Our science clubs want a table-top toy that shows children how a motor, gears and a simple circuit drive a vehicle. We need a design for a wooden tracked toy tank robot, sold as a kit.

1. Volume: 3,000 kits a year.
2. Children from eight years build it with an adult. The clubs have wood glue, glue guns, a soldering iron, small hand tools and a bench vice. There must be no drilling or filing.
3. Once built, it must fit a shelf space 190 mm long, 100 mm wide and 115 mm high, with any moving part in any position. It may weigh 200 g at most with its cells.
4. It runs straight ahead on a table at 50 to 100 mm/s until a child stops it by hand. Steering and remote control aren't wanted. The class must be able to see the circuit being opened and closed.
5. It runs on AA cells (IEC R6, at most 14.5 mm across and 50.5 mm long) at 3 V and about 0.8 W, for two hours on a set. Children change the cells without tools.
6. It must drive over the edge of a 3 mm cutting mat.
7. It must survive a 50 N squeeze across the middle of the hull. The gun's muzzle must take 12 N downward and 3 N sideways. Holding the tank back while it runs must not damage it.
8. It is used indoors. EN 71-1 and EN 62115 apply.
9. The outside must look coloured and finished, with no painting by the maker or the children.
10. The maker is a small laser-cutting shop with one hand-operated arbor press. It has no moulds of its own.

The designer's answer:

I start with what the list fixes. Straight running needs one motor that turns both tracks. Two AA cells in series give the 3 V. At 0.8 W they deliver 0.27 A, so two hours takes 0.54 Ah. A zinc-carbon AA is rated at about 1 Ah, but at a lighter load, so it isn't yet shown that one pair lasts.

A motor for each track would leave room for steering, but nobody wants steering. A second gear motor adds 30 g to a tank that I expect to weigh 170 g, which uses up the whole mass limit. One motor it is.

**Where the motor can go**

I choose the common TT gear motor, 1:48, because it runs from 3 V and has an output on both sides. With its output across the tank, the case stands 22.5 mm high. The hull offers only 21 mm between the bottom edge of its sides and the underside of the deck. A deeper hull would hold it, but the motor would then be hidden. I put it on the deck, inside a box turret, and let the output shaft drive the top of each track.

The output sits at the middle of the hull, 41.5 mm above the floor, so the track is symmetrical. The motor reaches 53 mm aft of that shaft, so the turret stands aft too, from 24 mm ahead of the shaft to 62 mm behind it. Inside it is 80 x 41 x 29 mm. The roof, 86 x 47 mm, has room for a 58 x 32 mm battery holder.

The holder could go under the deck, but then nobody would see the circuit. On the roof, its open knife switch is the lesson: the blade joins the two cells or parts them. The cells sit high there. I estimate the centre of mass at 10 mm aft of the hull's middle, well inside road axles that stand 32.5 mm either side.

**Tracks that can slip**

Linked tracks would mean dozens of small pieces on each side. I use one rubber band a side round five equal 18 mm pulleys: the drive pulley, two road pulleys and two idlers. The path is about 305 mm and the free band is 200 mm long, so it is stretched by half. Its 1.8 x 1.8 mm section then pulls with about 1.8 N (3.24 mm² at some 0.55 MPa). Its own stretch replaces a tensioner.

The idlers stand 11.5 mm above the road axles, so the band meets a mat edge on a 23 degree slope. The hull sides clear the floor by 3.8 mm, and their undersides rise at both ends.

The drive pulley is wrapped by only 38 degrees. With friction of 0.6 between rubber and pulley, each band passes about 0.7 N before it slips. For two bands at 8.75 mm radius that is 0.012 N m, against 0.04 N m from the stalled motor. If a child holds the tank back, the bands slip. Driving at an end idler would give 138 degrees of wrap and more grip, but the bands would then slip only at about 0.039 N m, with the motor all but stalled.

At 3 V the output turns at 90 rpm: 1.5 x 2π x 8.75 = 82 mm/s. A draw of 0.27 A, between 0.15 A idle and 1 A stalled, means 0.0056 N m. That slows the tank to about 71 mm/s and corresponds to 0.64 N of drag. The mat is hardest on the rear road pulleys, which have no slope ahead of them. The band round them has a radius of 9.5 mm, so it meets the 3 mm edge at 47 degrees. That end carries about 1.09 N, so the climb starts at 1.09 x sin 47° = 0.8 N. With the drag that makes 1.4 N, just where the bands slip.

**From a 37 mm output to an 82 mm track**

The motor's stubs measure 36.8 mm from tip to tip, while the pulleys' centres are 82 mm apart. I order the output gear bored through at 1.95 mm and press a plain 2 mm steel rod right through it. One rod keeps both drive pulleys in line and needs no couplings.

I estimate 700 N for that press, still to be tested. Once the bore is full, 51 mm of rod still stands out, and that length buckles at about 610 N. The shop therefore does this job on its arbor press with a guide sleeve, before the kit is bagged. A nest 25.6 mm deep stops the rod in the centre. A drop of hot glue at each stub locks it further.

The four axles are the same rod. Its length comes from the hull: 75 mm over the sides, two 6 mm hubs and 1 mm of float make 88 mm. Each pair of pulleys is pressed on between flat vice jaws until the jaws meet the rod's ends. That sets float and track together, with no measuring. The rod is drawn C45 wire, cut, chamfered, tumbled and nickel-plated. The axles turn in waxed 2.3 mm holes in the hull sides.

Two upright plates hold the motor, one on each side, with two M3 x 30 screws and lock nuts. They are tenoned into deck and roof. Their two lower tenons are 8 and 12 mm long, so the drive goes in one way round only.

**Panels**

All thirteen panels are laser-cut from 3 mm MDF with an orange foil on one face. Birch plywood is tougher but would need paint. The foil has a consequence: a visible panel that isn't symmetrical must be mirrored for the other side. The hull sides are symmetrical, so one part serves both. The turret sides have an off-centre window for the drive rod and come as a mirrored pair. That window is open at the bottom, so the turret can be lowered over the rod. Tabs get 0.25 mm of play, which the glue fills.

The board alone would leave two outer faces bare, the deck's underside and the barrel's far side. Self-adhesive orange foil, 0.1 mm thick, covers them: three strips under the deck, parted by the braces, and one piece in the barrel's outline. The barrel dips, so its piece fits only if it is cut with the orange face down. It is polyester, as glue holds badly on polypropylene and PVC gives off hydrogen chloride under the laser. All four pieces weigh about 1.3 g.

The squeeze decides the underside. At the bottom edge of a hull side, 50 N acts 22.5 mm below the deck tabs. Two tabs of 11 x 3 mm would see 1,125 / 33 = 34 MPa, and this board breaks at about 30. Two braces between the sides take the force in compression instead. One alone buckles only at some 230 N.

The barrel is one board thick and 10.5 mm high. From muzzle to shoulder is 67.5 mm, so 12 N down gives 15 MPa and 3 N sideways gives 13 MPa.

**Building it, and getting back in**

Braces and hull sides are glued to the deck. The drive unit drops into its mortises, then the glued turret walls go over it. The barrel follows. The motor's leads pass out through a 3 mm hole in the rear wall, with a drop of glue inside so that a pull doesn't reach the motor's tags. Next come the roof, the self-adhesive foil, axles, pulleys and holder. The foil goes on before the axles, because they cross the deck's underside. The leads are soldered red to red and black to black behind the turret, and the joints are covered with glue. Bands and cells go on last.

Bands and cells can be changed by hand. The motor can't be reached, because the roof is glued to the walls and motor plates. I accept that for a stiff turret.

**Against the list**

- Maker: met. The shop cuts flat panels and foil and does one press job; the rods must be cut and plated outside, and the rest is bought.
- Volume: not shown yet. 3,000 kits a year are 60 a week over 50 weeks; the laser time per kit has to be worked out.
- Club tools, no drilling or filing: met.
- Size: met, against 190 x 100 x 115 mm. It is about 167 mm long with the leads, 88 mm wide, and 100 mm high as the blade passes upright.
- Mass: met on an estimate of 170 g with zinc-carbon cells, against 200 g. Alkaline cells, at about 23 g each, make it 182 g and leave 18 g for the fuse and cover; to be weighed with them.
- Speed: met by calculation at 3 V, 71 to 82 mm/s, without the fuse and the shorter bands; with them, it is to be tested. On run-down cells it drops below 50 mm/s at about 2.2 V (82 x 2.2 / 3 - 11 = 49). Straight running is to be tested, since it depends on two equal bands.
- Visible circuit, stopped by hand: met.
- 3 V: met. The 0.8 W and two hours are to be tested, as zinc-carbon cells lose capacity under load and the shorter bands take more power. If a pair falls below 2.2 V within two hours, the tank needs alkaline cells, which must wait for the fuse and cover.
- AA cells: partly missed. The holder's contacts are bare and there is no fuse, so I allow zinc-carbon cells only; alkaline or rechargeable cells could feed a dangerous short. They clip in without tools. Two of the largest size fit, taking 29 of the 29.3 mm between the holder's sides and 50.5 of the 53.6 mm between its eyelets, which leaves 3.1 mm for the spring. A resettable fuse in the red lead and a clear cover over the holder's rear end, lifted off by hand to change cells, must guard against a short with any AA cell. The fuse costs a little speed. How the cover grips the holder and still comes off by hand, made without a mould, has to be worked out on a sample.
- Mat edge: missed. The rear pulleys have no margin there before the bands slip. Shorter bands must pull harder; their length has to be found on a mat, and they add drag and load the motor more before slipping. The climb also takes nearly all the grip that a friction of 0.6 gives on mat and table, so that must be tried too.
- Squeeze: met by calculation.
- Muzzle: met by calculation, but it snaps at about 7 N sideways.
- Holding back: missed. The bands slip at 0.012 N m, slightly more than the 0.01 N m that the motor can give for long. Gripping a drive pulley itself does stall the motor, at 1 A. The fuse has to trip before the motor overheats, even though its own resistance and the cells' keep the current below that. Slipping bands draw only about 0.4 A, too little to surely trip a fuse that carries 0.27 A. The shorter bands slip later and draw more; if the motor overheats at that, a stronger gear motor of the same size is needed. The fuse's rating therefore has to be found by trial, with the shorter bands on.
- EN 71-1 and EN 62115: to be tested. The bare contacts are the point I worry about.
- Finish: partly missed. The hull and turret are coloured on top and all round, and the foil covers the deck's underside and the barrel's far side. But the cut edges stay charred, and from below the inner faces of hull sides and braces show bare board. So do the 3 mm of the hull sides' inner faces that stand above the deck, and the motor plate behind the turret's far window. Would the buyer accept the dark edges?

Two more weak spots remain. The drive pulleys overhang the stubs by 22.6 mm, so a 30 N thumb gives the rod 30 x 22.6 / 0.785 = 860 MPa, which may bend it for good. Before release it needs harder wire, such as spring steel, or a bearing nearer each pulley. And the output gear's bore must be measured on a sample, since a tighter one raises the press force.

The model that follows still lacks the fuse, the cover, the shorter bands and the harder wire or nearer bearings for the drive rod. No kit should go to a club until all four are in and tried.

design.py (build123d, millimetres) builds the pieces and their assembly, and ends with product, the parts list, where each made piece names the folder of its shop programs. Its other words: bodies: what moves as one, the first standing still; joins: how the copies of a body hold; joints: a tree, each at 0 in the pose drawn; holds_by: the pair that keeps a setting, or hand, or load; flexible: thin and springy; stops: copies that meet at the end of a range; couples: gears, screws, belts and cables; rolls: how it runs on the floor; cables: drawn only; order: each copy with the way it comes from, and how far; show: about six seconds of the product at work; along: threaded on before the wire is fixed; bends: pressed aside as the other moves; in_place: wound, tied or threaded where it sits; yearly: how many are made in a year; spec: the ratings, loads, sizes and flows of such a product; drives: what moves each axis. Part 1 of 2:

FILE: design.py
"""Wooden tracked kit: laser-cut panels, one gear motor, ten pulleys and two rubber bands."""

import math

from build123d import *


# Board and joints
BOARD = 3  # MDF, sold with an orange foil on one face
PLAY = 0.25  # of a tab in its slot, filled by glue
TENON_CHAMFER = 0.5
TAB = 10  # tabs of the roof and of the turret's walls
FOIL = 0.1  # self-adhesive, for the outer faces that the board leaves bare

# Pulleys, bands and shafts
PULLEY_D = 18
PULLEY_W = 5
GROOVE_D = 16  # the band stands 0.5 above the rims
GROOVE_FLOOR = 1.8  # width at the floor
GROOVE_MOUTH = 3
RECESS_D = 13
WEB = 1.5
HUB_D = 4.5
HUB_L = 6
DRAFT = 3  # degrees, in the recess
PULLEY_EDGE = 0.3
EJECTOR_MARK = (1.5, 0.1)  # across and deep, two in the outer recess
EJECTOR_PITCH = 9
SHAFT_D = 2
PRESS_BORE = 1.95  # the usual push-on bore for a plain 2 mm model shaft; pulleys and gear motor are ordered with it
LEAD_IN = 0.3
AXLE_HOLE = 2.3  # plain bearing in the board, waxed
END_FLOAT = 1  # left when both hubs are pressed flush with the ends of their axle
BAND_W = 1.5  # as stretched by half, when it pulls with 1.8 N
BAND_T = 1.5
BAND_EDGE = 0.4

# Hull
HULL_L = 130
HULL_W = 75
HULL_H = 27
HULL_END_H = 14
KEEL_L = 70
CLEARANCE = 3.8  # under the keel
BULWARK = 3  # the sides stand this far above the deck
DECK_TAB = 11
DECK_TAB_PITCH = 54
ROAD_PITCH = 65
IDLER_PITCH = 119
IDLER_RISE = 11.5  # above the road axles
BRACE_H = 20
BRACE_PITCH = 32

# Turret
TURRET_L = 86
TURRET_W = 47
TURRET_H = 32
TURRET_FRONT = -24
FINGER = 10.5
WINDOW_W = 13
WINDOW_H = 25.5
WINDOW_BACK = 22.5  # from the turret's front to the window's middle
LEAD_HOLE = 3
LEAD_HOLE_AT = (5.5, 4)  # off the middle, and above the deck

# Barrel
BARREL_L = 72
BARREL_H = 10.5  # one board thick, it safely bears 15 N down and 4 N sideways at the muzzle
BARREL_RISE = 15  # its root above the deck
BARREL_DIP = 4.5  # degrees below level
SHOULDER_L = 4.5
SHOULDER_H = 21
TENON_H = 14
TENON_L = 4
MUZZLE_L = 30.5
MUZZLE_H = 19.5
MUZZLE_END_H = 15.5
MUZZLE_LIP = 2.5
MUZZLE_HOLLOW = 1.5

# Motor plates, about the output axis
DRIVE_RISE = 13.7  # of that axis above the deck
PLATE_NOSE = 12
PLATE_TAIL = 28
PLATE_TENONS = ((-4, 8), (18, 12))  # x and length; unlike, so that the drive enters the deck one way round only
PLATE_STUB_HOLE = 9.5  # clears the TT gear motor's ring, so that the plate lies flat on the case
PLATE_PEG_HOLE = 4.5  # for the TT gear motor's locating peg
PLATE_SCREW_HOLE = 3.2
MOUNT_SCREW = (3, 30)  # ISO 7045 M3 x 30
MOUNT_SCREW_HEAD = (5.6, 2.4)
MOUNT_NUT = (5.5, 2.4)  # ISO 10511 M3: across the flats and high
MOUNT_NUT_COLLAR = (5.2, 1.6)

# Hot-melt glue
HOLDER_BED = (52, 28, 1)
ROOF_BEAD = (10.5, 4, 1.2)
SHAFT_BEAD = (9, 7)  # across and along the shaft
SHAFT_BEAD_Y = 17.5
SPLICE_BEAD = (2.4, 4)  # across and along the lead
LEAD_BEAD = (7, 2.5)  # across and high

# TT gear motor 1:48, about its output axis, with the motor toward +x
CASE_W = 22.5
CASE_T = 18.8
CASE_NOSE = 11.2
CASE_TAIL = 26.3
CASE_WALL = 1.2
CASE_CORNER = 5
COLLAR_END = 37
LUG_X = 14.3
LUG = (5.4, 3)  # wide, thick
MOUNT_X = 20.5
MOUNT_PITCH = 17.5
MOUNT_HOLE = 3
CASE_SCREW = (2, 14)  # diameter and length, as for the other round parts
CASE_SCREW_HEAD = (3.4, 1.5)
CASE_SCREW_X = 22.3
CASE_SCREW_PITCH = 10.6
BOSS_D = 4.6
PEG = (4, 2)
PEG_X = 11
STUB_RING = (9, 0.4)  # round the stub, on the side without the peg
HOOK_X = 32
HOOK = (2.5, 4, 1.8)  # long, wide, high
STRAP_W = 9
STRAP_T = 0.7
STUB_D = 5.4
STUB_FLATS = 3.7
STUB_SPAN = 36.8
RUNNING = 0.1  # clearance of the gears on their journals
PIN_X = 11.25
PIN_D = 2
PIN_L = 17.6

# Its 130 motor
MOTOR_X = 25
MOTOR_D = 20
MOTOR_FLATS = 15
CAN_L = 20
CAP_L = 5
NOSE_BUSH = (6, 1.5)
TAIL_BUSH = (10, 2)
ROTOR_D = 2
ROTOR_OUT = 8.5
CAN_WALL = 0.6
MAGNET_L = 12
MAGNET_ARC = 80  # degrees
AIR_GAP = 0.4
ARMATURE = (12.8, 8)  # three poles
WINDING_L = 13
COMMUTATOR = (3.5, 5)
ROTOR_FLOAT = 0.35
MOTOR_TAG = (0.4, 1.6, 3)
MOTOR_TAG_PITCH = 11.6

# Its gears, 3 x 4 x 1.5 x 2.67 = 48: teeth, profile shift, lower and upper face
MODULE = 0.5
PRESSURE_ANGLE = 20
BACKLASH = 0.1
MOTOR_PINION = (8, 0, 0, 4)
CROWN_TEETH = 24
CROWN_RING = (5.8, 6.9)  # inner and outer radius of its teeth
CROWN_DISC = 1.5
CROWN_PINION = (9, 0.3, -3, 1)
SECOND_WHEEL = (36, -0.3, -1, 0.8)
SECOND_PINION = (18, 0, 0.8, 4.9)
THIRD_WHEEL = (27, 0, 3, 4.6)
THIRD_PINION = (12, 0.5, 4.6, 8.1)
OUTPUT_WHEEL = (32, 0, 5, 8.1)
SLEEVE_D = 7.4
GEAR_HUB_D = 3.5

# Battery holder with knife switch, for two IEC R6 (AA) cells
HOLDER_L = 58
HOLDER_W = 32
HOLDER_H = 12.5
HOLDER_FRONT = -17.5
HOLDER_WALL = 1.2
HOLDER_FLOOR = 1.5
HOLDER_CORNER = 4.5
HOLDER_SIDE_H = 7
CLIP_L = 12.5
CLIP_PITCH = 30.5
CLIP_H = 14
CLIP_CORNER = 3
CLIP_GRIP = 0.7  # over the cell
FLOOR_HOLE = 2.5
FLOOR_HOLE_GRID = (24, 15)
WIRE_HOLE = 3
WIRE_HOLE_PITCH = 9
WIRE_HOLE_Z = 2.8
CELL_D = 14.3  # IEC R6
CELL_L = 50.3
CELL_BUTTON = (5.1, 1.2)
CELL_SEAM = (8.5, 10, 0.3)  # between each cap and the jacket: inside, outside, deep
CELL_PITCH = 15
CELL_Z = 9.5
CRADLE_H = 4  # ribs under the cells
EYELET_Z = 7.5
EYELET_D = 3
EYELET_BORE = 2
EYELET_RIM = 4.6
EYELET_SEAT = 5.4
STRIP = 0.5  # blade, jaw, tags and the eyelets' rims
SPRING_WIRE = 0.5
SPRING_D = (3.8, 7.5)  # conical: at the eyelet and at the cell
SPRING_TURNS = 3
SPRING_PRESS = 0.3
BLADE_L = 31.5
BLADE_W = 5.5
BLADE_EYE = 8
BLADE_LEAN = 23  # degrees past upright, open
RIB = (19, 4, 0.4)  # long, wide, high
RIB_AT = 16.5
JAW_Y = 2
JAW_W = 3
JAW_PRESS = 0.2  # on the blade's rib
LEAD_D = 1.3  # 26 AWG stranded

# Places that follow
BAND_R = GROOVE_D / 2 + BAND_T
ROAD_Z = BAND_R
IDLER_Z = ROAD_Z + IDLER_RISE
DECK_Z = CLEARANCE + HULL_H - BULWARK
DECK_W = HULL_W - 2 * BOARD
ROOF_Z = DECK_Z + TURRET_H
TURRET_X = TURRET_FRONT + TURRET_L / 2
TURRET_REAR = TURRET_FRONT + TURRET_L
DRIVE_Z = DECK_Z + DRIVE_RISE
SHAFT_L = HULL_W + END_FLOAT + 2 * HUB_L  # flush with both hubs, so that the press stops on it
TRACK_Y = (SHAFT_L - HUB_L) / 2
PLATE_PITCH = CASE_T + BOARD
HOLDER_X = HOLDER_FRONT + HOLDER_L / 2
HOLDER_Z = ROOF_Z + HOLDER_BED[2]
BAY = HOLDER_L / 2 - HOLDER_WALL  # from the holder's middle to the inside of an end wall
CONTACT = BAY - 2 * STRIP  # and to the face of an eyelet
CASE_ROOM = CASE_T / 2 - CASE_WALL
COLLAR_T = MOTOR_FLATS + 2 * CASE_WALL
MOTOR_END = MOTOR_X + CAN_L + CAP_L + TAIL_BUSH[1]
MOTOR_TAG_X = MOTOR_X + CAN_L + CAP_L / 2
LEAD_HOLE_Z = DECK_Z + LEAD_HOLE_AT[1]
LEAD_PITCH = LEAD_HOLE / 2  # side by side in their hole
AXLES = {  # x and z, in the order in which the band passes them after the drive pulley
    "front idler": (-IDLER_PITCH / 2, IDLER_Z),
    "front road wheels": (-ROAD_PITCH / 2, ROAD_Z),
    "rear road wheels": (ROAD_PITCH / 2, ROAD_Z),
    "rear idler": (IDLER_PITCH / 2, IDLER_Z),
}
AXES = {"drive": (0, DRIVE_Z), **AXLES}

ON_BASE = (Align.CENTER, Align.CENTER, Align.MIN)
UNDER_TOP = (Align.CENTER, Align.CENTER, Align.MAX)


# Panels, each flat on z = 0 with the orange face up


def make_deck():
    with BuildPart() as deck:
        with BuildSketch():
            Rectangle(HULL_L, DECK_W)
            with GridLocations(DECK_TAB_PITCH, 0, 2, 1):
                Rectangle(DECK_TAB, HULL_W)
            with Locations((TURRET_X, 0)):  # mortises for the turret's four walls
                with GridLocations(0, TURRET_W - BOARD, 1, 2):
                    Rectangle(TAB + PLAY, BOARD + PLAY, mode=Mode.SUBTRACT)
                with GridLocations(TURRET_L - BOARD, 0, 2, 1):
                    Rectangle(BOARD + PLAY, TAB + PLAY, mode=Mode.SUBTRACT)
            for x, length in PLATE_TENONS:  # for the motor plates
                with Locations((x, 0)), GridLocations(0, PLATE_PITCH, 1, 2):
                    Rectangle(length + PLAY, BOARD + PLAY, mode=Mode.SUBTRACT)
            with GridLocations(BRACE_PITCH, 0, 2, 1):  # for the braces
                Rectangle(BOARD + PLAY, TAB + PLAY, mode=Mode.SUBTRACT)
        extrude(amount=BOARD)
    return deck.part


def make_hull_side():
    """Its y is the height above the floor."""
    top = CLEARANCE + HULL_H
    half = [(KEEL_L / 2, CLEARANCE), (HULL_L / 2, top - HULL_END_H), (HULL_L / 2, top)]
    with BuildPart() as side:
        with BuildSketch():
            Polygon(*half, *[(-x, y) for x, y in reversed(half)], align=None)
            with Locations((0, DECK_Z - BOARD / 2)), GridLocations(DECK_TAB_PITCH, 0, 2, 1):
                Rectangle(DECK_TAB + PLAY, BOARD + PLAY, mode=Mode.SUBTRACT)
            with Locations(*AXLES.values()):
                Circle(AXLE_HOLE / 2, mode=Mode.SUBTRACT)
        extrude(amount=BOARD)
    return side.part


def make_hull_brace():
    """It hangs from the deck at y = 0, and keeps the sides square and apart when a hand grips them."""
    with BuildPart() as brace:
        with BuildSketch() as outline:
            Rectangle(DECK_W, BRACE_H, align=(Align.CENTER, Align.MAX))
            Rectangle(TAB, BOARD, align=(Align.CENTER, Align.MIN))
            chamfer(outline.vertices().group_by(Axis.Y)[-1], TENON_CHAMFER)
        extrude(amount=BOARD)
    return brace.part


def make_motor_plate():
    """It stands on the deck at y = 0 and reaches into the roof; the gear motor is screwed between two of them."""
    with BuildPart() as plate:
        with BuildSketch() as outline:
            with Locations((-PLATE_NOSE, 0)):
                Rectangle(PLATE_NOSE + PLATE_TAIL, TURRET_H - BOARD - PLAY, align=(Align.MIN, Align.MIN))
            for x, length in PLATE_TENONS:
                with Locations((x, 0)):
                    Rectangle(length, BOARD, align=(Align.CENTER, Align.MAX))
            with Locations((TURRET_X, 0)):
                Rectangle(TAB, TURRET_H, align=(Align.CENTER, Align.MIN))
            levels = outline.vertices().group_by(Axis.Y)
            chamfer(levels[0] + levels[-1], TENON_CHAMFER)
            with Locations((0, DRIVE_RISE)):
                Circle(PLATE_STUB_HOLE / 2, mode=Mode.SUBTRACT)
            with Locations((PEG_X, DRIVE_RISE)):
                Circle(PLATE_PEG_HOLE / 2, mode=Mode.SUBTRACT)
            with Locations((MOUNT_X, DRIVE_RISE)), GridLocations(0, MOUNT_PITCH, 1, 2):
                Circle(PLATE_SCREW_HOLE / 2, mode=Mode.SUBTRACT)
        extrude(amount=BOARD)
    return plate.part


def wall_outline(length):
    """A turret wall standing on y = 0, notched for the roof."""
    with BuildSketch() as wall:
        Rectangle(length, TURRET_H, align=(Align.CENTER, Align.MIN))
        Rectangle(TAB, BOARD, align=(Align.CENTER, Align.MAX))  # tenon into the deck
        chamfer(wall.vertices().group_by(Axis.Y)[0], TENON_CHAMFER)
        with Locations((0, TURRET_H)):
            Rectangle(TAB + PLAY, 2 * BOARD, mode=Mode.SUBTRACT)
    return wall.sketch


def end_wall_outline():
    with BuildSketch() as wall:
        add(wall_outline(TURRET_W))
        with Locations((0, TURRET_H / 2)), GridLocations(TURRET_W, 0, 2, 1):
            Rectangle(2 * BOARD, FINGER + PLAY, mode=Mode.SUBTRACT)
    return wall.sketch


def make_near_turret_side():
    with BuildPart() as side:
        with BuildSketch():
            add(wall_outline(TURRET_L - 2 * BOARD))
            with Locations((0, TURRET_H / 2)):
                Rectangle(TURRET_L, FINGER)
            with Locations((WINDOW_BACK - TURRET_L / 2, 0)):  # open below, to pass over the drive shaft
                Rectangle(WINDOW_W, WINDOW_H, align=(Align.CENTER, Align.MIN), mode=Mode.SUBTRACT)
        extrude(amount=BOARD)
    return side.part


def make_far_turret_side():
    """Mirrored, since the board is orange on one face only."""
    with BuildPart() as side:
        mirror(make_near_turret_side(), Plane.YZ)
    return side.part


def make_turret_front():
    with BuildPart() as front:
        with BuildSketch():
            add(end_wall_outline())
            with Locations((0, BARREL_RISE)):  # mortise for the barrel
                Rectangle(BOARD + PLAY, TENON_H + PLAY, mode=Mode.SUBTRACT)
        extrude(amount=BOARD)
    return front.part


def make_turret_rear():
    with BuildPart() as rear:
        with BuildSketch():
            add(end_wall_outline())
            with Locations(LEAD_HOLE_AT):
                Circle(LEAD_HOLE / 2, mode=Mode.SUBTRACT)
        extrude(amount=BOARD)
    return rear.part


def make_roof():
    with BuildPart() as roof:
        with BuildSketch():
            Rectangle(TURRET_L - 2 * BOARD - PLAY, TURRET_W - 2 * BOARD - PLAY)
            Rectangle(TURRET_L, TAB)
            Rectangle(TAB, TURRET_W)
            with GridLocations(0, PLATE_PITCH, 1, 2):  # mortises for the motor plates, under the holder
                Rectangle(TAB + PLAY, BOARD + PLAY, mode=Mode.SUBTRACT)
        extrude(amount=BOARD)
    return roof.part


def make_barrel():
    """It points to -x from the back of its shoulder, and dips; shoulder and tenon are square to the wall, so that both seat."""
    neck, end, lip = MUZZLE_L - BARREL_L, MUZZLE_END_H / 2, MUZZLE_END_H / 2 - MUZZLE_LIP
    with BuildSketch() as tube:
        with BuildLine():
            for side in (1, -1):
                ThreePointArc((neck, side * end), (neck - MUZZLE_L / 2, side * MUZZLE_H / 2), (-BARREL_L, side * end))
                Line((-BARREL_L, side * end), (-BARREL_L, side * lip))
            ThreePointArc((-BARREL_L, lip), (MUZZLE_HOLLOW - BARREL_L, 0), (-BARREL_L, -lip))
            Line((neck, end), (neck, -end))
        make_face()
        Rectangle(-neck, BARREL_H, align=(Align.MAX, Align.CENTER))
    with BuildPart() as barrel:
        with BuildSketch() as outline:
            add(tube.sketch, rotation=BARREL_DIP)
            Rectangle(SHOULDER_L, SHOULDER_H, align=(Align.MAX, Align.CENTER))
            Rectangle(TENON_L, TENON_H, align=(Align.MIN, Align.CENTER))
            chamfer(outline.vertices().group_by(Axis.X)[-1], TENON_CHAMFER)
        extrude(amount=BOARD)
    return barrel.part


# Self-adhesive foil, each piece flat on z = 0 with the orange face down


def make_end_foil():
    """Under the deck, from a brace to the hull's end."""
    with BuildPart() as foil:
        Box((HULL_L - BRACE_PITCH - BOARD) / 2 - PLAY, DECK_W - PLAY, FOIL, align=ON_BASE)
    return foil.part


def make_middle_foil():
    """Under the deck, between the braces."""
    with BuildPart() as foil:
        Box(BRACE_PITCH - BOARD - PLAY, DECK_W - PLAY, FOIL, align=ON_BASE)
    return foil.part


def make_barrel_foil():
    """The barrel's outline without its tenon."""
    with BuildPart() as foil:
        add(make_barrel())
        Box(2 * BARREL_L, 2 * SHOULDER_H, FOIL, align=(Align.MAX, Align.CENTER, Align.MIN), mode=Mode.INTERSECT)
    return foil.part


# Running gear, each about z


def make_pulley():
    """The stock 18 mm model pulley; it goes on either way round."""
    lean = math.tan(math.radians(DRAFT))
    half = [
        (PRESS_BORE / 2, HUB_L / 2 - LEAD_IN),
        (PRESS_BORE / 2 + LEAD_IN, HUB_L / 2),
        (HUB_D / 2, HUB_L / 2),
        (HUB_D / 2 + lean * (HUB_L - WEB) / 2, WEB / 2),
        (RECESS_D / 2 - lean * (PULLEY_W - WEB) / 2, WEB / 2),
        (RECESS_D / 2, PULLEY_W / 2),
        (PULLEY_D / 2, PULLEY_W / 2),
        (PULLEY_D / 2, GROOVE_MOUTH / 2),
        (GROOVE_D / 2, GROOVE_FLOOR / 2),
    ]
    with BuildPart() as pulley:
        with BuildSketch(Plane.XZ) as section:
            Polygon(*[(r, -z) for r, z in half], *reversed(half), align=None)
            fillet([v for v in section.vertices() if abs(v.Y) < WEB or v.X > HUB_D and abs(v.Y) > GROOVE_MOUTH / 2 + 0.1], PULLEY_EDGE)
        revolve(axis=Axis.Z)
        with Locations((0, 0, WEB / 2)), GridLocations(0, EJECTOR_PITCH, 1, 2):
            Cylinder(EJECTOR_MARK[0] / 2, EJECTOR_MARK[1], align=UNDER_TOP, mode=Mode.SUBTRACT)
    return pulley.part


def make_axle():
    """Plain drawn wire; the four axles and the drive shaft are this one part."""
    with BuildPart() as rod:
        Cylinder(SHAFT_D / 2, SHAFT_L)
        chamfer(rod.edges().filter_by(GeomType.CIRCLE), LEAD_IN)
    return rod.part


def make_band():
    """As stretched round the five pulleys of one side; its y is the height above the floor."""
    with BuildPart() as band:
        with BuildSketch():
            centres = Polygon(*AXES.values(), align=None, mode=Mode.PRIVATE)
            offset(centres, BAND_R, mode=Mode.ADD)
            offset(centres, GROOVE_D / 2, mode=Mode.SUBTRACT)
        extrude(amount=BAND_W / 2, both=True)
        fillet(band.faces().filter_by(Axis.Z).edges(), BAND_EDGE)
    return band.part


# Fasteners of the gear motor


def pan_screw(shank, head):
    with BuildPart() as screw:
        Cylinder(head[0] / 2, head[1], align=ON_BASE)
        fillet(screw.edges().sort_by(Axis.Z)[-1], head[1] / 3)
        Cylinder(shank[0] / 2, shank[1], align=UNDER_TOP)
        with Locations((0, 0, head[1])), PolarLocations(0, 2, angular_range=180):  # cross recess
            Box(shank[0], shank[0] / 4, head[1], mode=Mode.SUBTRACT)
    return screw.part


def make_motor_screw():
    return pan_screw(MOUNT_SCREW, MOUNT_SCREW_HEAD)


def make_motor_nut():
    with BuildPart() as nut:
        with BuildSketch():
            RegularPolygon(MOUNT_NUT[0] / 2, 6, major_radius=False)
        extrude(amount=MOUNT_NUT[1])
        with Locations((0, 0, MOUNT_NUT[1])):
            Cylinder(MOUNT_NUT_COLLAR[0] / 2, MOUNT_NUT_COLLAR[1], align=ON_BASE)
        Hole(MOUNT_SCREW[0] / 2)
    return nut.part


# Hot-melt glue


def make_holder_glue():
    length, width, thickness = HOLDER_BED
    with BuildPart() as bed:
        with BuildSketch():
            RectangleRounded(length, width, width / 3)
        extrude(amount=thickness)
    return bed.part


def make_roof_glue():
    """A bead over the joint of a roof tab and its wall."""
    length, width, height = ROOF_BEAD
    with BuildPart() as bead:
        with BuildSketch():
            SlotOverall(length, width)
        extrude(amount=height)
        fillet(bead.faces().sort_by(Axis.Z)[-1].edges(), 0.9 * height)
    return bead.part


def drop_on_wire(size, wire):
    with BuildPart() as drop:
        with BuildSketch(Plane.XZ):
            Ellipse(size[0] / 2, size[1] / 2)
            with Locations((wire / 2, 0)):
                Rectangle(*size, align=(Align.MIN, Align.CENTER), mode=Mode.INTERSECT)
        revolve(axis=Axis.Z)
    return drop.part


def make_shaft_glue():
    """A drop round the tip of an output stub and the drive shaft; it turns clear of the motor plate and the window's edges."""
    with BuildPart() as drop:
        add(drop_on_wire(SHAFT_BEAD, SHAFT_D), rotation=(0, 0, 45))
        with Locations((0, 0, -SHAFT_BEAD_Y)):
            add(stubs(), mode=Mode.SUBTRACT)
    return drop.part


def make_splice_glue():
    """A drop that covers the soldered joint of two leads."""
    return drop_on_wire(SPLICE_BEAD, LEAD_D)


def make_lead_glue():
    """A drop inside the rear wall grips both leads, so that a pull doesn't reach the motor's tags."""
    diameter, height = LEAD_BEAD
    with BuildPart() as drop:
        Cylinder(diameter / 2, height, align=ON_BASE)
        fillet(drop.faces().sort_by(Axis.Z)[-1].edges(), 0.7 * height)
        with GridLocations(LEAD_PITCH, 0, 2, 1):
            Hole(LEAD_D / 2)
    return drop.part


# Gear motor, bought as one unit


def flatted(diameter, flats):
    with BuildSketch() as outline:
        Circle(diameter / 2)
        Rectangle(diameter + 1, flats, mode=Mode.INTERSECT)
    return outline.sketch


def spur_gear(teeth, shift, low, high):
    """Involute teeth, the first on +x."""
    pitch, angle = MODULE * teeth / 2, math.radians(PRESSURE_ANGLE)
    base, root, tip = pitch * math.cos(angle), pitch + MODULE * (shift - 1.25), pitch + MODULE * (shift + 0.9)
    thickness = MODULE * (math.pi / 2 + 2 * shift * math.tan(angle)) - BACKLASH / 2

    def flank(radius, side):
        roll = math.acos(min(base / radius, 1))
        turn = thickness / (2 * pitch) + math.tan(angle) - angle - math.tan(roll) + roll
        return radius * math.cos(turn), side * radius * math.sin(turn)

    with BuildSketch() as tooth:
        with BuildLine():
            start = max(base, root)
            for side in (1, -1):
                Line((0, 0), flank(start, side))
                ThreePointArc(flank(start, side), flank((start + tip) / 2, side), flank(tip, side))
            Line(flank(tip, 1), flank(tip, -1))
        make_face()
    with BuildPart() as gear:
        with BuildSketch(Plane.XY.offset(low)):
            Circle(root)
            with PolarLocations(0, teeth):
                add(tooth.sketch)
        extrude(amount=high - low)
    return gear.part


def gearbox_case():
    """Both halves as one."""
    length, bulkhead = CASE_NOSE + CASE_TAIL, MOTOR_X - NOSE_BUSH[1]
    mounts = [(MOUNT_X, side * MOUNT_PITCH / 2) for side in (1, -1)]
    screws = [(CASE_SCREW_X, side * CASE_SCREW_PITCH / 2) for side in (1, -1)]
    with BuildPart() as case:
        with BuildSketch() as plan:
            with Locations((-CASE_NOSE, 0)):
                Rectangle(length, CASE_W, align=(Align.MIN, Align.CENTER))
            fillet(plan.vertices().group_by(Axis.X)[0], CASE_CORNER)
        extrude(amount=CASE_T / 2, both=True)
        fillet(case.faces().filter_by(Axis.Z).edges(), CASE_WALL / 2)
        with BuildSketch(Plane.YZ.offset(CASE_TAIL)):
            add(flatted(MOTOR_D + 2 * CASE_WALL, COLLAR_T))
        extrude(amount=COLLAR_END - CASE_TAIL)
        with Locations((HOOK_X, 0, 0)):  # hooks for the strap
            Box(HOOK[0], HOOK[1], COLLAR_T + 2 * HOOK[2])
        with Locations((-LUG_X + LUG[0] / 4, 0, 0)):
            Box(1.5 * LUG[0], *LUG)
        with Locations((PEG_X, 0, CASE_T / 2)):
            Cylinder(PEG[0] / 2, PEG[1], align=ON_BASE)
        with Locations((0, 0, -CASE_T / 2)):
            Cylinder(STUB_RING[0] / 2, STUB_RING[1], align=UNDER_TOP)
        with BuildSketch() as room:  # for the gears, between the screw bosses
            with Locations((CASE_WALL - CASE_NOSE, 0)):
                Rectangle(bulkhead + CASE_NOSE - CASE_WALL, CASE_W - 2 * CASE_WALL, align=(Align.MIN, Align.CENTER))
            fillet(room.vertices().group_by(Axis.X)[0], CASE_CORNER - CASE_WALL)
            with Locations(*mounts, *screws):
                Circle(BOSS_D / 2, mode=Mode.SUBTRACT)
            add(room.faces().sort_by(SortBy.AREA)[-1], mode=Mode.REPLACE)
        extrude(amount=CASE_ROOM, both=True, mode=Mode.SUBTRACT)
        with BuildSketch(Plane.YZ.offset(MOTOR_X)):  # seat of the motor
            add(flatted(MOTOR_D, MOTOR_FLATS))
        extrude(amount=CAN_L, mode=Mode.SUBTRACT)
        with BuildSketch(Plane.YZ.offset(bulkhead)):
            Circle(NOSE_BUSH[0] / 2)
        extrude(amount=NOSE_BUSH[1], mode=Mode.SUBTRACT)
        Hole((STUB_D + RUNNING) / 2)  # plain bearings of the output gear
        with Locations((PIN_X, 0, 0)):
            Cylinder(PIN_D / 2, PIN_L, mode=Mode.SUBTRACT)
        with Locations(*mounts, (-LUG_X, 0)):
            Hole(MOUNT_HOLE / 2)
        with Locations(*screws), Locations((0, 0, CASE_T / 2)):
            Cylinder(CASE_SCREW_HEAD[0] / 2 + RUNNING, CASE_SCREW_HEAD[1], align=UNDER_TOP, mode=Mode.SUBTRACT)
            Cylinder(CASE_SCREW[0] / 2, CASE_SCREW[1] + 2 * CASE_SCREW_HEAD[1], align=UNDER_TOP, mode=Mode.SUBTRACT)
    return case.part


def gearbox_half(keep):
    with BuildPart() as half:
        add(gearbox_case())
        split(bisect_by=Plane.XY, keep=keep)
    return half.part


def make_gearbox_base():
    return gearbox_half(Keep.BOTTOM)


def make_gearbox_lid():
    return gearbox_half(Keep.TOP)


def make_gearbox_screw():
    return pan_screw(CASE_SCREW, CASE_SCREW_HEAD)


def make_gear_pin():
    with BuildPart() as pin:
        Cylinder(PIN_D / 2, PIN_L)
    return pin.part


def stubs():
    with BuildPart() as stub:
        with BuildSketch():
            add(flatted(STUB_D, STUB_FLATS))
        extrude(amount=STUB_SPAN / 2, both=True)
    return stub.part


def make_output_gear():
    with BuildPart() as gear:
        add(stubs())
        Cylinder(STUB_D / 2, CASE_T + 2 * CASE_WALL)  # round in its bearings
        add(spur_gear(*OUTPUT_WHEEL))
        Hole(PRESS_BORE / 2)
        mouths = gear.edges().filter_by(GeomType.CIRCLE).group_by(SortBy.RADIUS)[0]
        chamfer(mouths, LEAD_IN)
    return gear.part


def make_third_gear():
    with BuildPart() as gear:
        add(spur_gear(*THIRD_WHEEL))
        add(spur_gear(*THIRD_PINION), rotation=(0, 0, 180 / THIRD_PINION[0]))
        with Locations((0, 0, CROWN_PINION[3] + RUNNING)):
            Cylinder(GEAR_HUB_D / 2, THIRD_WHEEL[2] - CROWN_PINION[3], align=ON_BASE)
        Hole((PIN_D + RUNNING) / 2)
    return gear.part


def make_second_gear():
    """It runs loose on the output gear's shaft."""
    with BuildPart() as gear:
        add(spur_gear(*SECOND_WHEEL))
        add(spur_gear(*SECOND_PINION))
        Cylinder(SLEEVE_D / 2, CASE_ROOM - RUNNING, align=UNDER_TOP)
        Hole((STUB_D + RUNNING) / 2)
    return gear.part


def make_crown_gear():
    pitch = -MODULE * MOTOR_PINION[0] / 2
    root, tip = pitch - 1.25 * MODULE, pitch + 0.8 * MODULE
    with BuildPart() as tooth:
        with BuildSketch(Plane.YZ.offset(CROWN_RING[0])), Locations((0, root)):
            Trapezoid(2.3 * MODULE, tip - root, 85 - PRESSURE_ANGLE, align=(Align.CENTER, Align.MIN))
        extrude(amount=CROWN_RING[1] - CROWN_RING[0])
    with BuildPart() as gear:
        with Locations((0, 0, root)):
            Cylinder(CROWN_RING[1] + RUNNING, CROWN_DISC, align=UNDER_TOP)
        with PolarLocations(0, CROWN_TEETH, start_angle=180 / CROWN_TEETH):
            add(tooth.part)
        add(spur_gear(*CROWN_PINION))
        Cylinder(GEAR_HUB_D / 2, CASE_ROOM - RUNNING, align=UNDER_TOP)
        Hole((PIN_D + RUNNING) / 2)
    return gear.part


def make_motor_can():
    """The motor's pieces lie along z, from its front face."""
    with BuildPart() as can:
        with BuildSketch():
            add(flatted(MOTOR_D, MOTOR_FLATS))
        extrude(amount=CAN_L)
        fillet(can.faces().sort_by(Axis.Z)[0].edges(), 1)
        with BuildSketch(Plane.XY.offset(CAN_WALL)):
            add(flatted(MOTOR_D - 2 * CAN_WALL, MOTOR_FLATS - 2 * CAN_WALL))
        extrude(amount=CAN_L, mode=Mode.SUBTRACT)
        Cylinder(NOSE_BUSH[0] / 2, NOSE_BUSH[1], align=UNDER_TOP)
        Hole((ROTOR_D + RUNNING) / 2)
    return can.part


def make_motor_magnet():
    with BuildPart() as magnet:
        with BuildSketch(Plane.XZ), Locations((ARMATURE[0] / 2 + AIR_GAP, CAN_L / 2)):
            Rectangle((MOTOR_D - ARMATURE[0]) / 2 - CAN_WALL - AIR_GAP, MAGNET_L, align=(Align.MIN, Align.CENTER))
        revolve(axis=Axis.Z, revolution_arc=MAGNET_ARC / 2)
        mirror(about=Plane.XZ)
    return magnet.part


def make_motor_cap():
    with BuildPart() as cap:
        with BuildSketch(Plane.XY.offset(CAN_L)):
            add(flatted(MOTOR_D, MOTOR_FLATS))
        extrude(amount=CAP_L)
        fillet(cap.faces().sort_by(Axis.Z)[-1].edges(), 1)
        with Locations((0, 0, CAN_L + CAP_L)):
            Cylinder(TAIL_BUSH[0] / 2, TAIL_BUSH[1], align=ON_BASE)
        with Locations((0, 0, CAN_L)):  # room for the commutator
            Cylinder(COMMUTATOR[0], COMMUTATOR[1] / 2 + ROTOR_FLOAT, align=ON_BASE, mode=Mode.SUBTRACT)
        with Locations((0, 0, CAN_L + CAP_L + TAIL_BUSH[1])):  # rear bearing of the rotor, right through the bush
            Hole((ROTOR_D + RUNNING) / 2)
    return cap.part


def make_motor_rotor():
    """Shaft, three-pole armature, windings and commutator."""
    with BuildPart() as rotor:
        with Locations((0, 0, -ROTOR_OUT)):
            Cylinder(ROTOR_D / 2, ROTOR_OUT + MOTOR_END - MOTOR_X - RUNNING, align=ON_BASE)
        with BuildSketch(Plane.XY.offset(CAN_L / 2)):
            Circle(ARMATURE[0] / 2)
            with PolarLocations(ARMATURE[0] / 2, 3):
                Rectangle(ARMATURE[0] / 2, ROTOR_D, mode=Mode.SUBTRACT)
        extrude(amount=ARMATURE[1] / 2, both=True)
        with Locations((0, 0, CAN_L / 2)), PolarLocations(ARMATURE[0] / 4, 3, start_angle=60):  # windings
            Box(ARMATURE[0] / 4, ARMATURE[0] / 3, WINDING_L)
        with Locations((0, 0, CAN_L)):
            Cylinder(COMMUTATOR[0] / 2, COMMUTATOR[1])
    return rotor.part


def make_motor_pinion():
    with BuildPart() as pinion:
        add(spur_gear(*MOTOR_PINION))
        Hole(ROTOR_D / 2)
    return pinion.part


def make_motor_tag():
    with BuildPart() as tag:
        Box(*MOTOR_TAG, align=UNDER_TOP)
        fillet(tag.edges().filter_by(Axis.X).group_by(Axis.Z)[0], MOTOR_TAG[1] / 3)
    return tag.part


def make_motor_strap():
    """It hooks on both halves of the case and presses the motor into its seat."""
    start = HOOK_X - 1.5 * HOOK[0]
    with BuildPart() as strap:
        with BuildSketch(Plane.XZ) as loop:
            with Locations((start, 0)):
                Rectangle(MOTOR_END + STRAP_T - start, COLLAR_T + 2 * STRAP_T, align=(Align.MIN, Align.CENTER))
                Rectangle(MOTOR_END - start, COLLAR_T, align=(Align.MIN, Align.CENTER), mode=Mode.SUBTRACT)
            fillet(loop.vertices().group_by(Axis.X)[-2], 2)
            fillet(loop.vertices().group_by(Axis.X)[-1], 2 + STRAP_T)
        extrude(amount=STRAP_W / 2, both=True)
        with Locations((HOOK_X, 0, 0)):
            Box(HOOK[0], HOOK[1] + PLAY, 2 * COLLAR_T, mode=Mode.SUBTRACT)
    return strap.part


# Battery holder with knife switch, bought as one unit


def make_holder_tray():
    inner = (CELL_PITCH + CELL_D) / 2
    lip = inner - CLIP_GRIP
    with BuildPart() as wall:  # one side, curved in over its cell
        with BuildSketch(Plane.YZ):
            with BuildLine():
                knee = (lip, CELL_Z + math.sqrt(CLIP_GRIP * (CELL_D - CLIP_GRIP)))
                Polyline((HOLDER_W / 2, CELL_Z), (HOLDER_W / 2, 0), (inner, 0), (inner, CELL_Z))
                TangentArc((inner, CELL_Z), knee, tangent=(0, 1))
                Polyline(knee, (lip, CLIP_H), (lip + HOLDER_WALL / 2, CLIP_H))
                TangentArc((HOLDER_W / 2, CELL_Z), (lip + HOLDER_WALL / 2, CLIP_H), tangent=(0, 1))
            make_face()
        extrude(amount=BAY, both=True)
        with BuildSketch(Plane.XZ) as view:  # low, but for two clips
            Rectangle(2 * BAY, HOLDER_SIDE_H, align=(Align.CENTER, Align.MIN))
            with GridLocations(CLIP_PITCH, 0, 2, 1):
                Rectangle(CLIP_L, CLIP_H, align=(Align.CENTER, Align.MIN))
            fillet(view.vertices().group_by(Axis.Y)[1].sort_by(Axis.X)[1:-1], CLIP_CORNER / 2)
            fillet(view.vertices().group_by(Axis.Y)[-1], CLIP_CORNER)
        extrude(amount=HOLDER_W, both=True, mode=Mode.INTERSECT)
    with BuildPart() as tray:
        with BuildSketch(Plane.YZ) as end:
            Rectangle(HOLDER_W, HOLDER_H, align=(Align.CENTER, Align.MIN))
            fillet(end.vertices().group_by(Axis.Y)[-1], HOLDER_CORNER)
            with Locations((0, EYELET_Z)), GridLocations(CELL_PITCH, 0, 2, 1):
                Circle(EYELET_D / 2, mode=Mode.SUBTRACT)
        extrude(amount=HOLDER_L / 2, both=True)
        with Locations((0, 0, HOLDER_FLOOR)):
            Box(2 * BAY, HOLDER_W, HOLDER_H, align=ON_BASE, mode=Mode.SUBTRACT)
        with PolarLocations(0, 2):
            add(wall.part)
        with BuildSketch(*[Plane.YZ.offset(side * CLIP_PITCH / 2) for side in (1, -1)]):  # cradles
            Rectangle(2 * inner, CRADLE_H, align=(Align.CENTER, Align.MIN))
            with Locations((0, CELL_Z)), GridLocations(CELL_PITCH, 0, 2, 1):
                Circle(CELL_D / 2, mode=Mode.SUBTRACT)
        extrude(amount=HOLDER_WALL / 2, both=True)
        ends = [Plane.YZ.offset(side * HOLDER_L / 2) for side in (1, -1)]
        with Locations(*ends), Locations((0, EYELET_Z)), GridLocations(CELL_PITCH, 0, 2, 1):
            Cylinder(EYELET_SEAT / 2, 2 * STRIP, mode=Mode.SUBTRACT)
        with Locations(*ends), Locations((0, WIRE_HOLE_Z)), GridLocations(WIRE_HOLE_PITCH, 0, 2, 1):
            Cylinder(WIRE_HOLE / 2, 2 * HOLDER_WALL, mode=Mode.SUBTRACT)
        with Locations((0, 0), *GridLocations(*FLOOR_HOLE_GRID, 2, 2).local_locations):
            Cylinder(FLOOR_HOLE / 2, 2 * HOLDER_FLOOR, mode=Mode.SUBTRACT)
    return tray.part


def make_holder_eyelet():
    """The contacts' pieces stand on the inside of an end wall, with z toward the cell and y up."""
    with BuildPart() as eyelet:
        with Locations((0, 0, STRIP), (0, 0, -HOLDER_WALL)):
            Cylinder(EYELET_RIM / 2, STRIP, align=ON_BASE)
        fillet(eyelet.edges().sort_by(Axis.Z)[0], 0.8 * STRIP)
        with Locations((0, 0, -HOLDER_WALL)):
            Cylinder(EYELET_D / 2, HOLDER_WALL + STRIP, align=ON_BASE)
        Hole(EYELET_BORE / 2)
    return eyelet.part


def make_holder_tag():
    """Solder tag from a rear eyelet to its lead."""
    reach = math.hypot((CELL_PITCH - WIRE_HOLE_PITCH) / 2, EYELET_Z - WIRE_HOLE_Z)
    with BuildPart() as tag:
        with BuildSketch():
            Circle(EYELET_RIM / 2)
            SlotCenterPoint((0, -reach / 2), (0, 0), WIRE_HOLE - 2 * STRIP)
            Circle(EYELET_D / 2, mode=Mode.SUBTRACT)
        extrude(amount=STRIP)
    return tag.part


def make_holder_spring():
    height = 2 * CONTACT - CELL_L + SPRING_PRESS - SPRING_WIRE
    flare = math.degrees(math.atan((SPRING_D[1] - SPRING_D[0]) / 2 / height))
    with BuildPart() as spring:
        with BuildLine():
            coil = Helix(height / SPRING_TURNS, height, SPRING_D[0] / 2, center=(0, 0, 2 * STRIP + SPRING_WIRE / 2), cone_angle=flare)
        with BuildSketch(Plane(coil @ 0, z_dir=coil % 0)):
            Circle(SPRING_WIRE / 2)
        sweep(is_frenet=True)
    return spring.part


def make_switch_jaw():
    """A sprung tongue beside the far front eyelet; the blade slides in behind it."""
    x, gap, foot = JAW_Y - CELL_PITCH / 2, STRIP + RIB[2] - JAW_PRESS, -EYELET_RIM
    back = [(foot, 0), (foot / 2, 0), (foot / 6, gap), (BLADE_W - 1, gap), (BLADE_W + 0.5, 2 * gap)]
    with BuildPart() as jaw:
        with BuildSketch():
            Circle(EYELET_RIM / 2)
            Polygon((x, foot), (1, foot), (1, 0), (-1, 0), (-1, foot / 2), (x, foot / 2), align=None)
            Circle(EYELET_D / 2, mode=Mode.SUBTRACT)
        extrude(amount=STRIP)
        with BuildSketch(Plane.YZ.offset(x)):
            Polygon(*back, *[(y, z + STRIP) for y, z in reversed(back)], align=None)
        extrude(amount=JAW_W / 2, both=True)
    return jaw.part


def make_switch_blade():
    length, width, height = RIB
    with BuildPart() as blade:
        with BuildSketch():
            Circle(BLADE_EYE / 2)
            SlotCenterPoint((0, (BLADE_L - BLADE_W / 2) / 2), (0, 0), BLADE_W)
            Circle((EYELET_D + RUNNING) / 2, mode=Mode.SUBTRACT)
        extrude(amount=STRIP)
        with BuildSketch(Plane.XY.offset(STRIP)), Locations((0, RIB_AT)):  # pressed rib
            SlotOverall(length, width, rotation=90)
        extrude(amount=height, taper=45)
        with BuildSketch(), Locations((0, RIB_AT)):
            SlotOverall(length - STRIP, width - STRIP, rotation=90)
        extrude(amount=height, taper=45, mode=Mode.SUBTRACT)
    return blade.part


def make_cell():
    """IEC R6, from its minus end."""
    with BuildPart() as cell:
        Cylinder(CELL_D / 2, CELL_L - CELL_BUTTON[1], align=ON_BASE)
        fillet(cell.edges().filter_by(GeomType.CIRCLE), 0.5)
        with BuildSketch(*cell.faces().filter_by(Axis.Z)):
            Circle(CELL_SEAM[1] / 2)
            Circle(CELL_SEAM[0] / 2, mode=Mode.SUBTRACT)
        extrude(amount=-CELL_SEAM[2], mode=Mode.SUBTRACT)
        Cylinder(CELL_BUTTON[0] / 2, CELL_L, align=ON_BASE)
    return cell.part


# Wiring


def hank(x, y, z, half_width, half_height, start, sweep_by, drift):
    """Loops of spare lead behind the turret, from an angle on, moving by drift (x, y, z) from end to end"""
    steps, way = round(abs(sweep_by) / 90), math.copysign(1, sweep_by)
    points = []
    for step in range(steps + 1):
        share = step / steps
        turn = math.radians(start + share * sweep_by)
        point = Vector(x, y + half_width * math.cos(turn), z + half_height * math.sin(turn)) + Vector(drift) * share
        ahead = Vector(0, -half_width * math.sin(turn), half_height * math.cos(turn)) * way + Vector(drift) / math.radians(abs(sweep_by))
        points.append((point, ahead.normalized()))
    return points


def spliced(loops):
    """The loops, straight where the splice lies in them."""
    point, ahead = loops[SPLICE_AT]
    return [*loops[:SPLICE_AT], *[(point + ahead * end * SPLICE_BEAD[1] / 2, ahead) for end in (-1, 1)], *loops[SPLICE_AT + 1:]]


def lead(colour, side, outside, inside):
    """From the holder's near (-1) or far (1) tag, through the turret's rear wall, to the motor's lower or upper tag."""
    y, z = side * WIRE_HOLE_PITCH / 2, HOLDER_Z + WIRE_HOLE_Z
    hole_y = LEAD_HOLE_AT[0] + side * LEAD_PITCH / 2
    points = [
        ((HOLDER_X + BAY, y, z), (1, 0, 0)),
        ((HOLDER_FRONT + HOLDER_L + LEAD_D / 2, y, z), (1, 0, 0)),
        *outside,
        ((TURRET_REAR + LEAD_D / 2, hole_y, LEAD_HOLE_Z), (-1, 0, 0)),
        ((TURRET_REAR - BOARD - LEAD_BEAD[1], hole_y, LEAD_HOLE_Z), (-1, 0, 0)),
        *inside,
    ]
    return {"d": LEAD_D, "finish": f"{colour} pvc", "through": [["hull", list(Vector(at)), list(Vector(way).normalized())] for at, way in points]}


MOTOR_TAG_Y = MOTOR_FLATS / 2 + MOTOR_TAG[2]
BLACK_HANK = hank(TURRET_REAR + 3, -10.5, ROOF_Z - 5, 6, 6, 0, -720, (4.5, 0, -6))
RED_HANK = hank(TURRET_REAR + 3, 9.5, ROOF_Z - 9, 10, 7.5, 180, 720, (4.5, 2.5, -1.5))
SPLICE_AT = 5  # quarter turns along a hank: at the foot of its outer loop
BLACK_OUTSIDE = [
    ((TURRET_REAR - 11, -9, ROOF_Z + 2), (1, -0.4, 0)),
    ((TURRET_REAR - 1.5, -9.5, ROOF_Z + 3.5), (1, 0.3, 0)),
    *spliced(BLACK_HANK),
    ((TURRET_REAR + 7, -1, DECK_Z + 9.5), (-0.15, 0.5, -0.8)),
]
RED_OUTSIDE = [
    ((TURRET_REAR - 14.5, 0, ROOF_Z + 3), (0.6, -0.8, -0.1)),
    ((TURRET_REAR - 6.5, -5, ROOF_Z + 3), (1, 0, 0)),
    ((TURRET_REAR + 1.5, -2, ROOF_Z + 1), (0.6, 0.3, -0.7)),
    *spliced(RED_HANK),
    ((TURRET_REAR + 7.5, 5, DECK_Z + 10), (0, 0.2, -1)),
]
BLACK_INSIDE = [
    ((MOTOR_TAG_X + 3, MOTOR_TAG_Y - 4, LEAD_HOLE_Z - 0.5), (-0.75, 0.65, 0)),
    ((MOTOR_TAG_X, MOTOR_TAG_Y, DRIVE_Z - MOTOR_TAG_PITCH / 2), (-0.1, 0.2, 0.95)),
]
RED_INSIDE = [
    ((MOTOR_TAG_X + 4, MOTOR_TAG_Y + 1, LEAD_HOLE_Z), (-0.1, 1, 0.1)),
    ((MOTOR_TAG_X + 2.5, MOTOR_TAG_Y + 6, DRIVE_Z - 2), (-0.15, 0, 1)),
    ((MOTOR_TAG_X, MOTOR_TAG_Y, DRIVE_Z + MOTOR_TAG_PITCH / 2), (-0.2, -0.9, 0.3)),
]


# Places


def across(x, y, z, side=-1):
    """A piece whose z points to the near (-1) or far (1) side, and whose y is up."""
    return Location(Plane((x, y, z), x_dir=(-side, 0, 0), z_dir=(0, side, 0)))


def facing(x, y, z, way):
    """A piece whose z points aft (way 1) or forward (way -1), and whose y is up."""
    return Location(Plane((x, y, z), x_dir=(0, way, 0), z_dir=(way, 0, 0)))


def terminal(end, side):
    """The inside of the holder's front (-1) or rear (1) wall, at the near (-1) or far (1) eyelet."""
    return facing(HOLDER_X + end * BAY, side * CELL_PITCH / 2, HOLDER_Z + EYELET_Z, -end)

GEARBOX = across(0, 0, DRIVE_Z)
MOTOR = facing(MOTOR_X, 0, DRIVE_Z, 1) * Rot(0, 0, 90)
TAG_TURN = math.degrees(math.atan2((CELL_PITCH - WIRE_HOLE_PITCH) / 2, EYELET_Z - WIRE_HOLE_Z))
BEAD_Z = ROOF_Z - 0.75 * BOARD
PULLEYS = [across(x, side * TRACK_Y, z, side) for x, z in AXES.values() for side in (-1, 1)]
MOUNTS = [DRIVE_Z + side * MOUNT_PITCH / 2 for side in (-1, 1)]
SPLICES = [Location(Plane(point, z_dir=ahead)) for point, ahead in (BLACK_HANK[SPLICE_AT], RED_HANK[SPLICE_AT])]

if __name__ == "__main__":
    hull_side, roof_glue, shaft_glue, splice_glue = make_hull_side(), make_roof_glue(), make_shaft_glue(), make_splice_glue()
    brace, plate, motor_screw, motor_nut = make_hull_brace(), make_motor_plate(), make_motor_screw(), make_motor_nut()
    pulley, axle, band, cell = make_pulley(), make_axle(), make_band(), make_cell()
    screw, magnet, motor_tag = make_gearbox_screw(), make_motor_magnet(), make_motor_tag()
    eyelet, tag, spring = make_holder_eyelet(), make_holder_tag(), make_holder_spring()
    end_foil = make_end_foil()
    assembly = Compound(children=[
        Location((0, 0, DECK_Z - BOARD)) * make_deck(),  # Deck-1
        across(0, -DECK_W / 2, 0) * hull_side,  # Hull side-1
        across(0, DECK_W / 2, 0, 1) * hull_side,  # Hull side-2
        *[facing(side * (BRACE_PITCH - BOARD) / 2, 0, DECK_Z - BOARD, side) * brace for side in (-1, 1)],  # Hull brace
        across(TURRET_X, BOARD - TURRET_W / 2, DECK_Z) * make_near_turret_side(),  # Near turret side-1
        across(TURRET_X, TURRET_W / 2 - BOARD, DECK_Z, 1) * make_far_turret_side(),  # Far turret side-1
        facing(TURRET_FRONT + BOARD, 0, DECK_Z, -1) * make_turret_front(),  # Turret front-1
        facing(TURRET_REAR - BOARD, 0, DECK_Z, 1) * make_turret_rear(),  # Turret rear-1
        Location((TURRET_X, 0, ROOF_Z - BOARD)) * make_roof(),  # Roof-1
        across(TURRET_FRONT, BOARD / 2, DECK_Z + BARREL_RISE) * make_barrel(),  # Barrel-1
        across(TURRET_FRONT, BOARD / 2 + FOIL, DECK_Z + BARREL_RISE) * make_barrel_foil(),  # Barrel foil-1
        *[Location((side * (HULL_L + BRACE_PITCH + BOARD) / 4, 0, DECK_Z - BOARD - FOIL)) * end_foil for side in (-1, 1)],  # End foil
        Location((0, 0, DECK_Z - BOARD - FOIL)) * make_middle_foil(),  # Middle foil-1
        across(TURRET_X, -TURRET_W / 2, BEAD_Z) * roof_glue,  # Roof glue-1
        across(TURRET_X, TURRET_W / 2, BEAD_Z, 1) * roof_glue,  # Roof glue-2
        facing(TURRET_FRONT, 0, BEAD_Z, -1) * roof_glue,  # Roof glue-3
        facing(TURRET_REAR, 0, BEAD_Z, 1) * roof_glue,  # Roof glue-4
        *[across(x, 0, z) * axle for x, z in AXLES.values()],  # Axle
        GEARBOX * axle,  # Drive shaft-1
        *[place * pulley for place in PULLEYS[:-1]],  # Pulley
        PULLEYS[-1] * pulley,  # Yellow pulley-1
        *[across(0, side * TRACK_Y, 0) * band for side in (-1, 1)],  # Track band
        *[across(0, (side * PLATE_PITCH + BOARD) / 2, DECK_Z) * plate for side in (-1, 1)],  # Motor plate
        *[across(MOUNT_X, -CASE_T / 2 - BOARD, z) * motor_screw for z in MOUNTS],  # Motor screw
        *[across(MOUNT_X, CASE_T / 2 + BOARD, z, 1) * motor_nut for z in MOUNTS],  # Motor nut
        *[GEARBOX * Rot(0, turn, 0) * Pos(0, 0, SHAFT_BEAD_Y) * shaft_glue for turn in (0, 180)],  # Shaft glue
        *[place * splice_glue for place in SPLICES],  # Splice glue
        facing(TURRET_REAR - BOARD, LEAD_HOLE_AT[0], LEAD_HOLE_Z, -1) * make_lead_glue(),  # Lead glue-1
        GEARBOX * make_gearbox_base(),  # Gearbox base-1
        GEARBOX * make_gearbox_lid(),  # Gearbox lid-1
        *[GEARBOX * Pos(CASE_SCREW_X, side * CASE_SCREW_PITCH / 2, CASE_T / 2 - CASE_SCREW_HEAD[1]) * screw for side in (-1, 1)],  # Gearbox screw
        GEARBOX * Pos(PIN_X, 0, 0) * make_gear_pin(),  # Gear pin-1
        GEARBOX * make_output_gear(),  # Output gear-1
        GEARBOX * Pos(PIN_X, 0, 0) * make_third_gear(),  # Third gear-1
        GEARBOX * make_second_gear(),  # Second gear-1
        GEARBOX * Pos(PIN_X, 0, 0) * make_crown_gear(),  # Crown gear-1
        MOTOR * make_motor_can(),  # Motor can-1
        *[MOTOR * Rot(0, 0, turn) * magnet for turn in (0, 180)],  # Motor magnet
        MOTOR * make_motor_cap(),  # Motor cap-1
        MOTOR * make_motor_rotor(),  # Motor rotor-1
        MOTOR * Pos(0, 0, -ROTOR_OUT) * make_motor_pinion(),  # Motor pinion-1
        *[GEARBOX * Pos(MOTOR_TAG_X, side * MOTOR_TAG_PITCH / 2, -MOTOR_FLATS / 2) * motor_tag for side in (-1, 1)],  # Motor tag
        GEARBOX * make_motor_strap(),  # Motor strap-1
        Location((HOLDER_X, 0, ROOF_Z)) * make_holder_glue(),  # Holder glue-1
        Location((HOLDER_X, 0, HOLDER_Z)) * make_holder_tray(),  # Holder tray-1
        *[terminal(end, side) * eyelet for end in (-1, 1) for side in (-1, 1)],  # Holder eyelet
        *[terminal(1, side) * Rot(0, 0, side * TAG_TURN) * tag for side in (-1, 1)],  # Holder tag
        *[terminal(-side, side) * spring for side in (-1, 1)],  # Holder spring
        terminal(-1, 1) * make_switch_jaw(),  # Switch jaw-1
        terminal(-1, -1) * Rot(0, 0, BLADE_LEAN) * make_switch_blade(),  # Switch blade-1
        *[facing(HOLDER_X + side * (CONTACT - CELL_L), side * CELL_PITCH / 2, HOLDER_Z + CELL_Z, side) * cell for side in (-1, 1)],  # Cell
    ])


# The blade shuts on the far eyelet, and opens as far as the holder's near side
BLADE_SHUT = math.degrees(math.asin((BLADE_W + EYELET_RIM) / 2 / CELL_PITCH)) - 90 - BLADE_LEAN
SIDE_RUN, SIDE_DROP = CELL_D / 2, EYELET_Z - HOLDER_SIDE_H
BLADE_OPEN = 90 - BLADE_LEAN - math.degrees(math.asin(BLADE_W / 2 / math.hypot(SIDE_RUN, SIDE_DROP)) - math.atan2(SIDE_DROP, SIDE_RUN))

FORWARD = [0, -1, 0]  # every shaft turns about this when the tank runs barrel first
GEAR_MOTOR = "TT gear motor 1:48, 3-6 V, 200 rpm, gearbox with bored shaft on both sides"
HOLDER = "battery holder 2 x AA with knife switch and leads, 58 x 32 x 14, 3 V"
GLUE = {"bought": "hot-melt glue, EVA resin, 7 mm stick", "material": "EVA resin", "finish": "clear"}
ORANGE_FOIL = {"bought": "self-adhesive foil, polyester, 0.1 mm, orange, sheet", "material": "polyester", "finish": "#e38a08 plastic"}
PANELS = ["Deck", "Hull side", "Hull brace", "Motor plate", "Near turret side", "Far turret side", "Turret front", "Turret rear", "Roof", "Barrel"]
WALLS = ["Near turret side-1", "Far turret side-1", "Turret front-1", "Turret rear-1"]
BRACES = ["Hull brace-1", "Hull brace-2"]
DECK_FOILS = ["End foil-1", "End foil-2", "Middle foil-1"]
PLATES = ["Motor plate-1", "Motor plate-2"]
NEAR_PULLEYS = [f"Pulley-{number}" for number in (1, 3, 5, 7, 9)]
FAR_PULLEYS = [f"Pulley-{number}" for number in (2, 4, 6, 8)] + ["Yellow pulley-1"]
SHAFTS = ["Drive shaft-1", "Axle-1", "Axle-2", "Axle-3", "Axle-4"]
WHEELSETS = dict(zip(AXES, zip(SHAFTS, NEAR_PULLEYS, FAR_PULLEYS)))
GEAR_MOTOR_COPIES = [
    "Gearbox base-1", "Gearbox lid-1", "Gearbox screw-1", "Gearbox screw-2", "Gear pin-1", "Output gear-1", "Third gear-1", "Second gear-1", "Crown gear-1",
    "Motor can-1", "Motor magnet-1", "Motor magnet-2", "Motor cap-1", "Motor rotor-1", "Motor pinion-1", "Motor tag-1", "Motor tag-2", "Motor strap-1",
]
HOLDER_COPIES = [
    "Holder tray-1", "Holder eyelet-1", "Holder eyelet-2", "Holder eyelet-3", "Holder eyelet-4", "Holder tag-1", "Holder tag-2",
    "Holder spring-1", "Holder spring-2", "Switch jaw-1", "Switch blade-1",
]

product = {
    "name": "Wooden tracked toy kit",
    "yearly": 3000,
    "pieces": {
        # The orange foil covers one face only; the back is bare and the cut edges are charred
        **{name: {"folder": name.lower().replace(" ", "_"), "material": "MDF", "finish": "#e38a08 plastic"} for name in PANELS},
        "Pulley": {"bought": "model pulley 18 x 5, push-on for a 2 mm shaft, orange", "material": "PP", "finish": "#ff6408 plastic", "grams": 0.65},
        "Yellow pulley": {"bought": "model pulley 18 x 5, push-on for a 2 mm shaft, yellow", "material": "PP", "finish": "#f5c814 plastic", "grams": 0.65},
        **{name: {"folder": "axle", "material": "steel C45", "finish": "nickel"} for name in ("Axle", "Drive shaft")},
        "Motor screw": {"bought": "ISO7045 M3x30"},
        "Motor nut": {"bought": "ISO10511 M3"},
        "Track band": {"bought": "rubber band 1.8 x 1.8, endless, 200 long", "material": "rubber NR", "finish": "#1f7390 rubber", "grams": 0.6},
        "Gearbox base": {"bought": GEAR_MOTOR, "material": "ABS", "finish": "yellow plastic", "grams": 4.2},
        "Gearbox lid": {"bought": GEAR_MOTOR, "material": "ABS", "finish": "yellow plastic", "grams": 4.2},
        "Gearbox screw": {"bought": GEAR_MOTOR, "material": "steel", "finish": "zinc steel", "grams": 0.4},
        "Gear pin": {"bought": GEAR_MOTOR, "material": "steel", "finish": "steel", "grams": 0.4},
        "Output gear": {"bought": GEAR_MOTOR, "material": "nylon", "finish": "white plastic", "grams": 1.6},
        "Third gear": {"bought": GEAR_MOTOR, "material": "acetal (POM)", "finish": "white plastic", "grams": 0.5},
        "Second gear": {"bought": GEAR_MOTOR, "material": "acetal (POM)", "finish": "white plastic", "grams": 0.9},
        "Crown gear": {"bought": GEAR_MOTOR, "material": "acetal (POM)", "finish": "white plastic", "grams": 0.4},
        "Motor can": {"bought": GEAR_MOTOR, "material": "steel", "finish": "zinc steel", "grams": 6},
        "Motor magnet": {"bought": GEAR_MOTOR, "material": "ferrite", "finish": "dark grey", "grams": 1.7},
        "Motor cap": {"bought": GEAR_MOTOR, "material": "PA6", "finish": "white plastic", "grams": 1},
        "Motor rotor": {"bought": GEAR_MOTOR, "material": "steel", "finish": "steel", "grams": 6.5},
        "Motor pinion": {"bought": GEAR_MOTOR, "material": "acetal (POM)", "finish": "white plastic", "grams": 0.1},
        "Motor tag": {"bought": GEAR_MOTOR, "material": "copper", "finish": "copper", "grams": 0.02},
        "Motor strap": {"bought": GEAR_MOTOR, "material": "PC", "finish": "clear", "grams": 0.4, "flexible": True},
        "Holder tray": {"bought": HOLDER, "material": "ABS", "finish": "black plastic", "grams": 5},
        "Holder eyelet": {"bought": HOLDER, "material": "brass", "finish": "brass", "grams": 0.15},
        "Holder tag": {"bought": HOLDER, "material": "brass", "finish": "nickel", "grams": 0.1},
        "Holder spring": {"bought": HOLDER, "material": "spring steel", "finish": "nickel", "grams": 0.1, "flexible": True},
        "Switch jaw": {"bought": HOLDER, "material": "spring steel", "finish": "nickel", "grams": 0.2, "flexible": True},
        "Switch blade": {"bought": HOLDER, "material": "steel", "finish": "nickel", "grams": 0.7},
        "Cell": {"bought": "CELL AA zinc-carbon 1.5 V 1 Ah", "finish": "#d9601a paint", "grams": 17},
        "Holder glue": {**GLUE, "grams": 1.3},
        "Roof glue": {**GLUE, "grams": 0.04},
        "Shaft glue": {**GLUE, "grams": 0.2},
        "Splice glue": {**GLUE, "grams": 0.01},
        "Lead glue": {**GLUE, "grams": 0.07},
        "End foil": {**ORANGE_FOIL, "grams": 0.45},
        "Middle foil": {**ORANGE_FOIL, "grams": 0.27},
        "Barrel foil": {**ORANGE_FOIL, "grams": 0.14},
    },
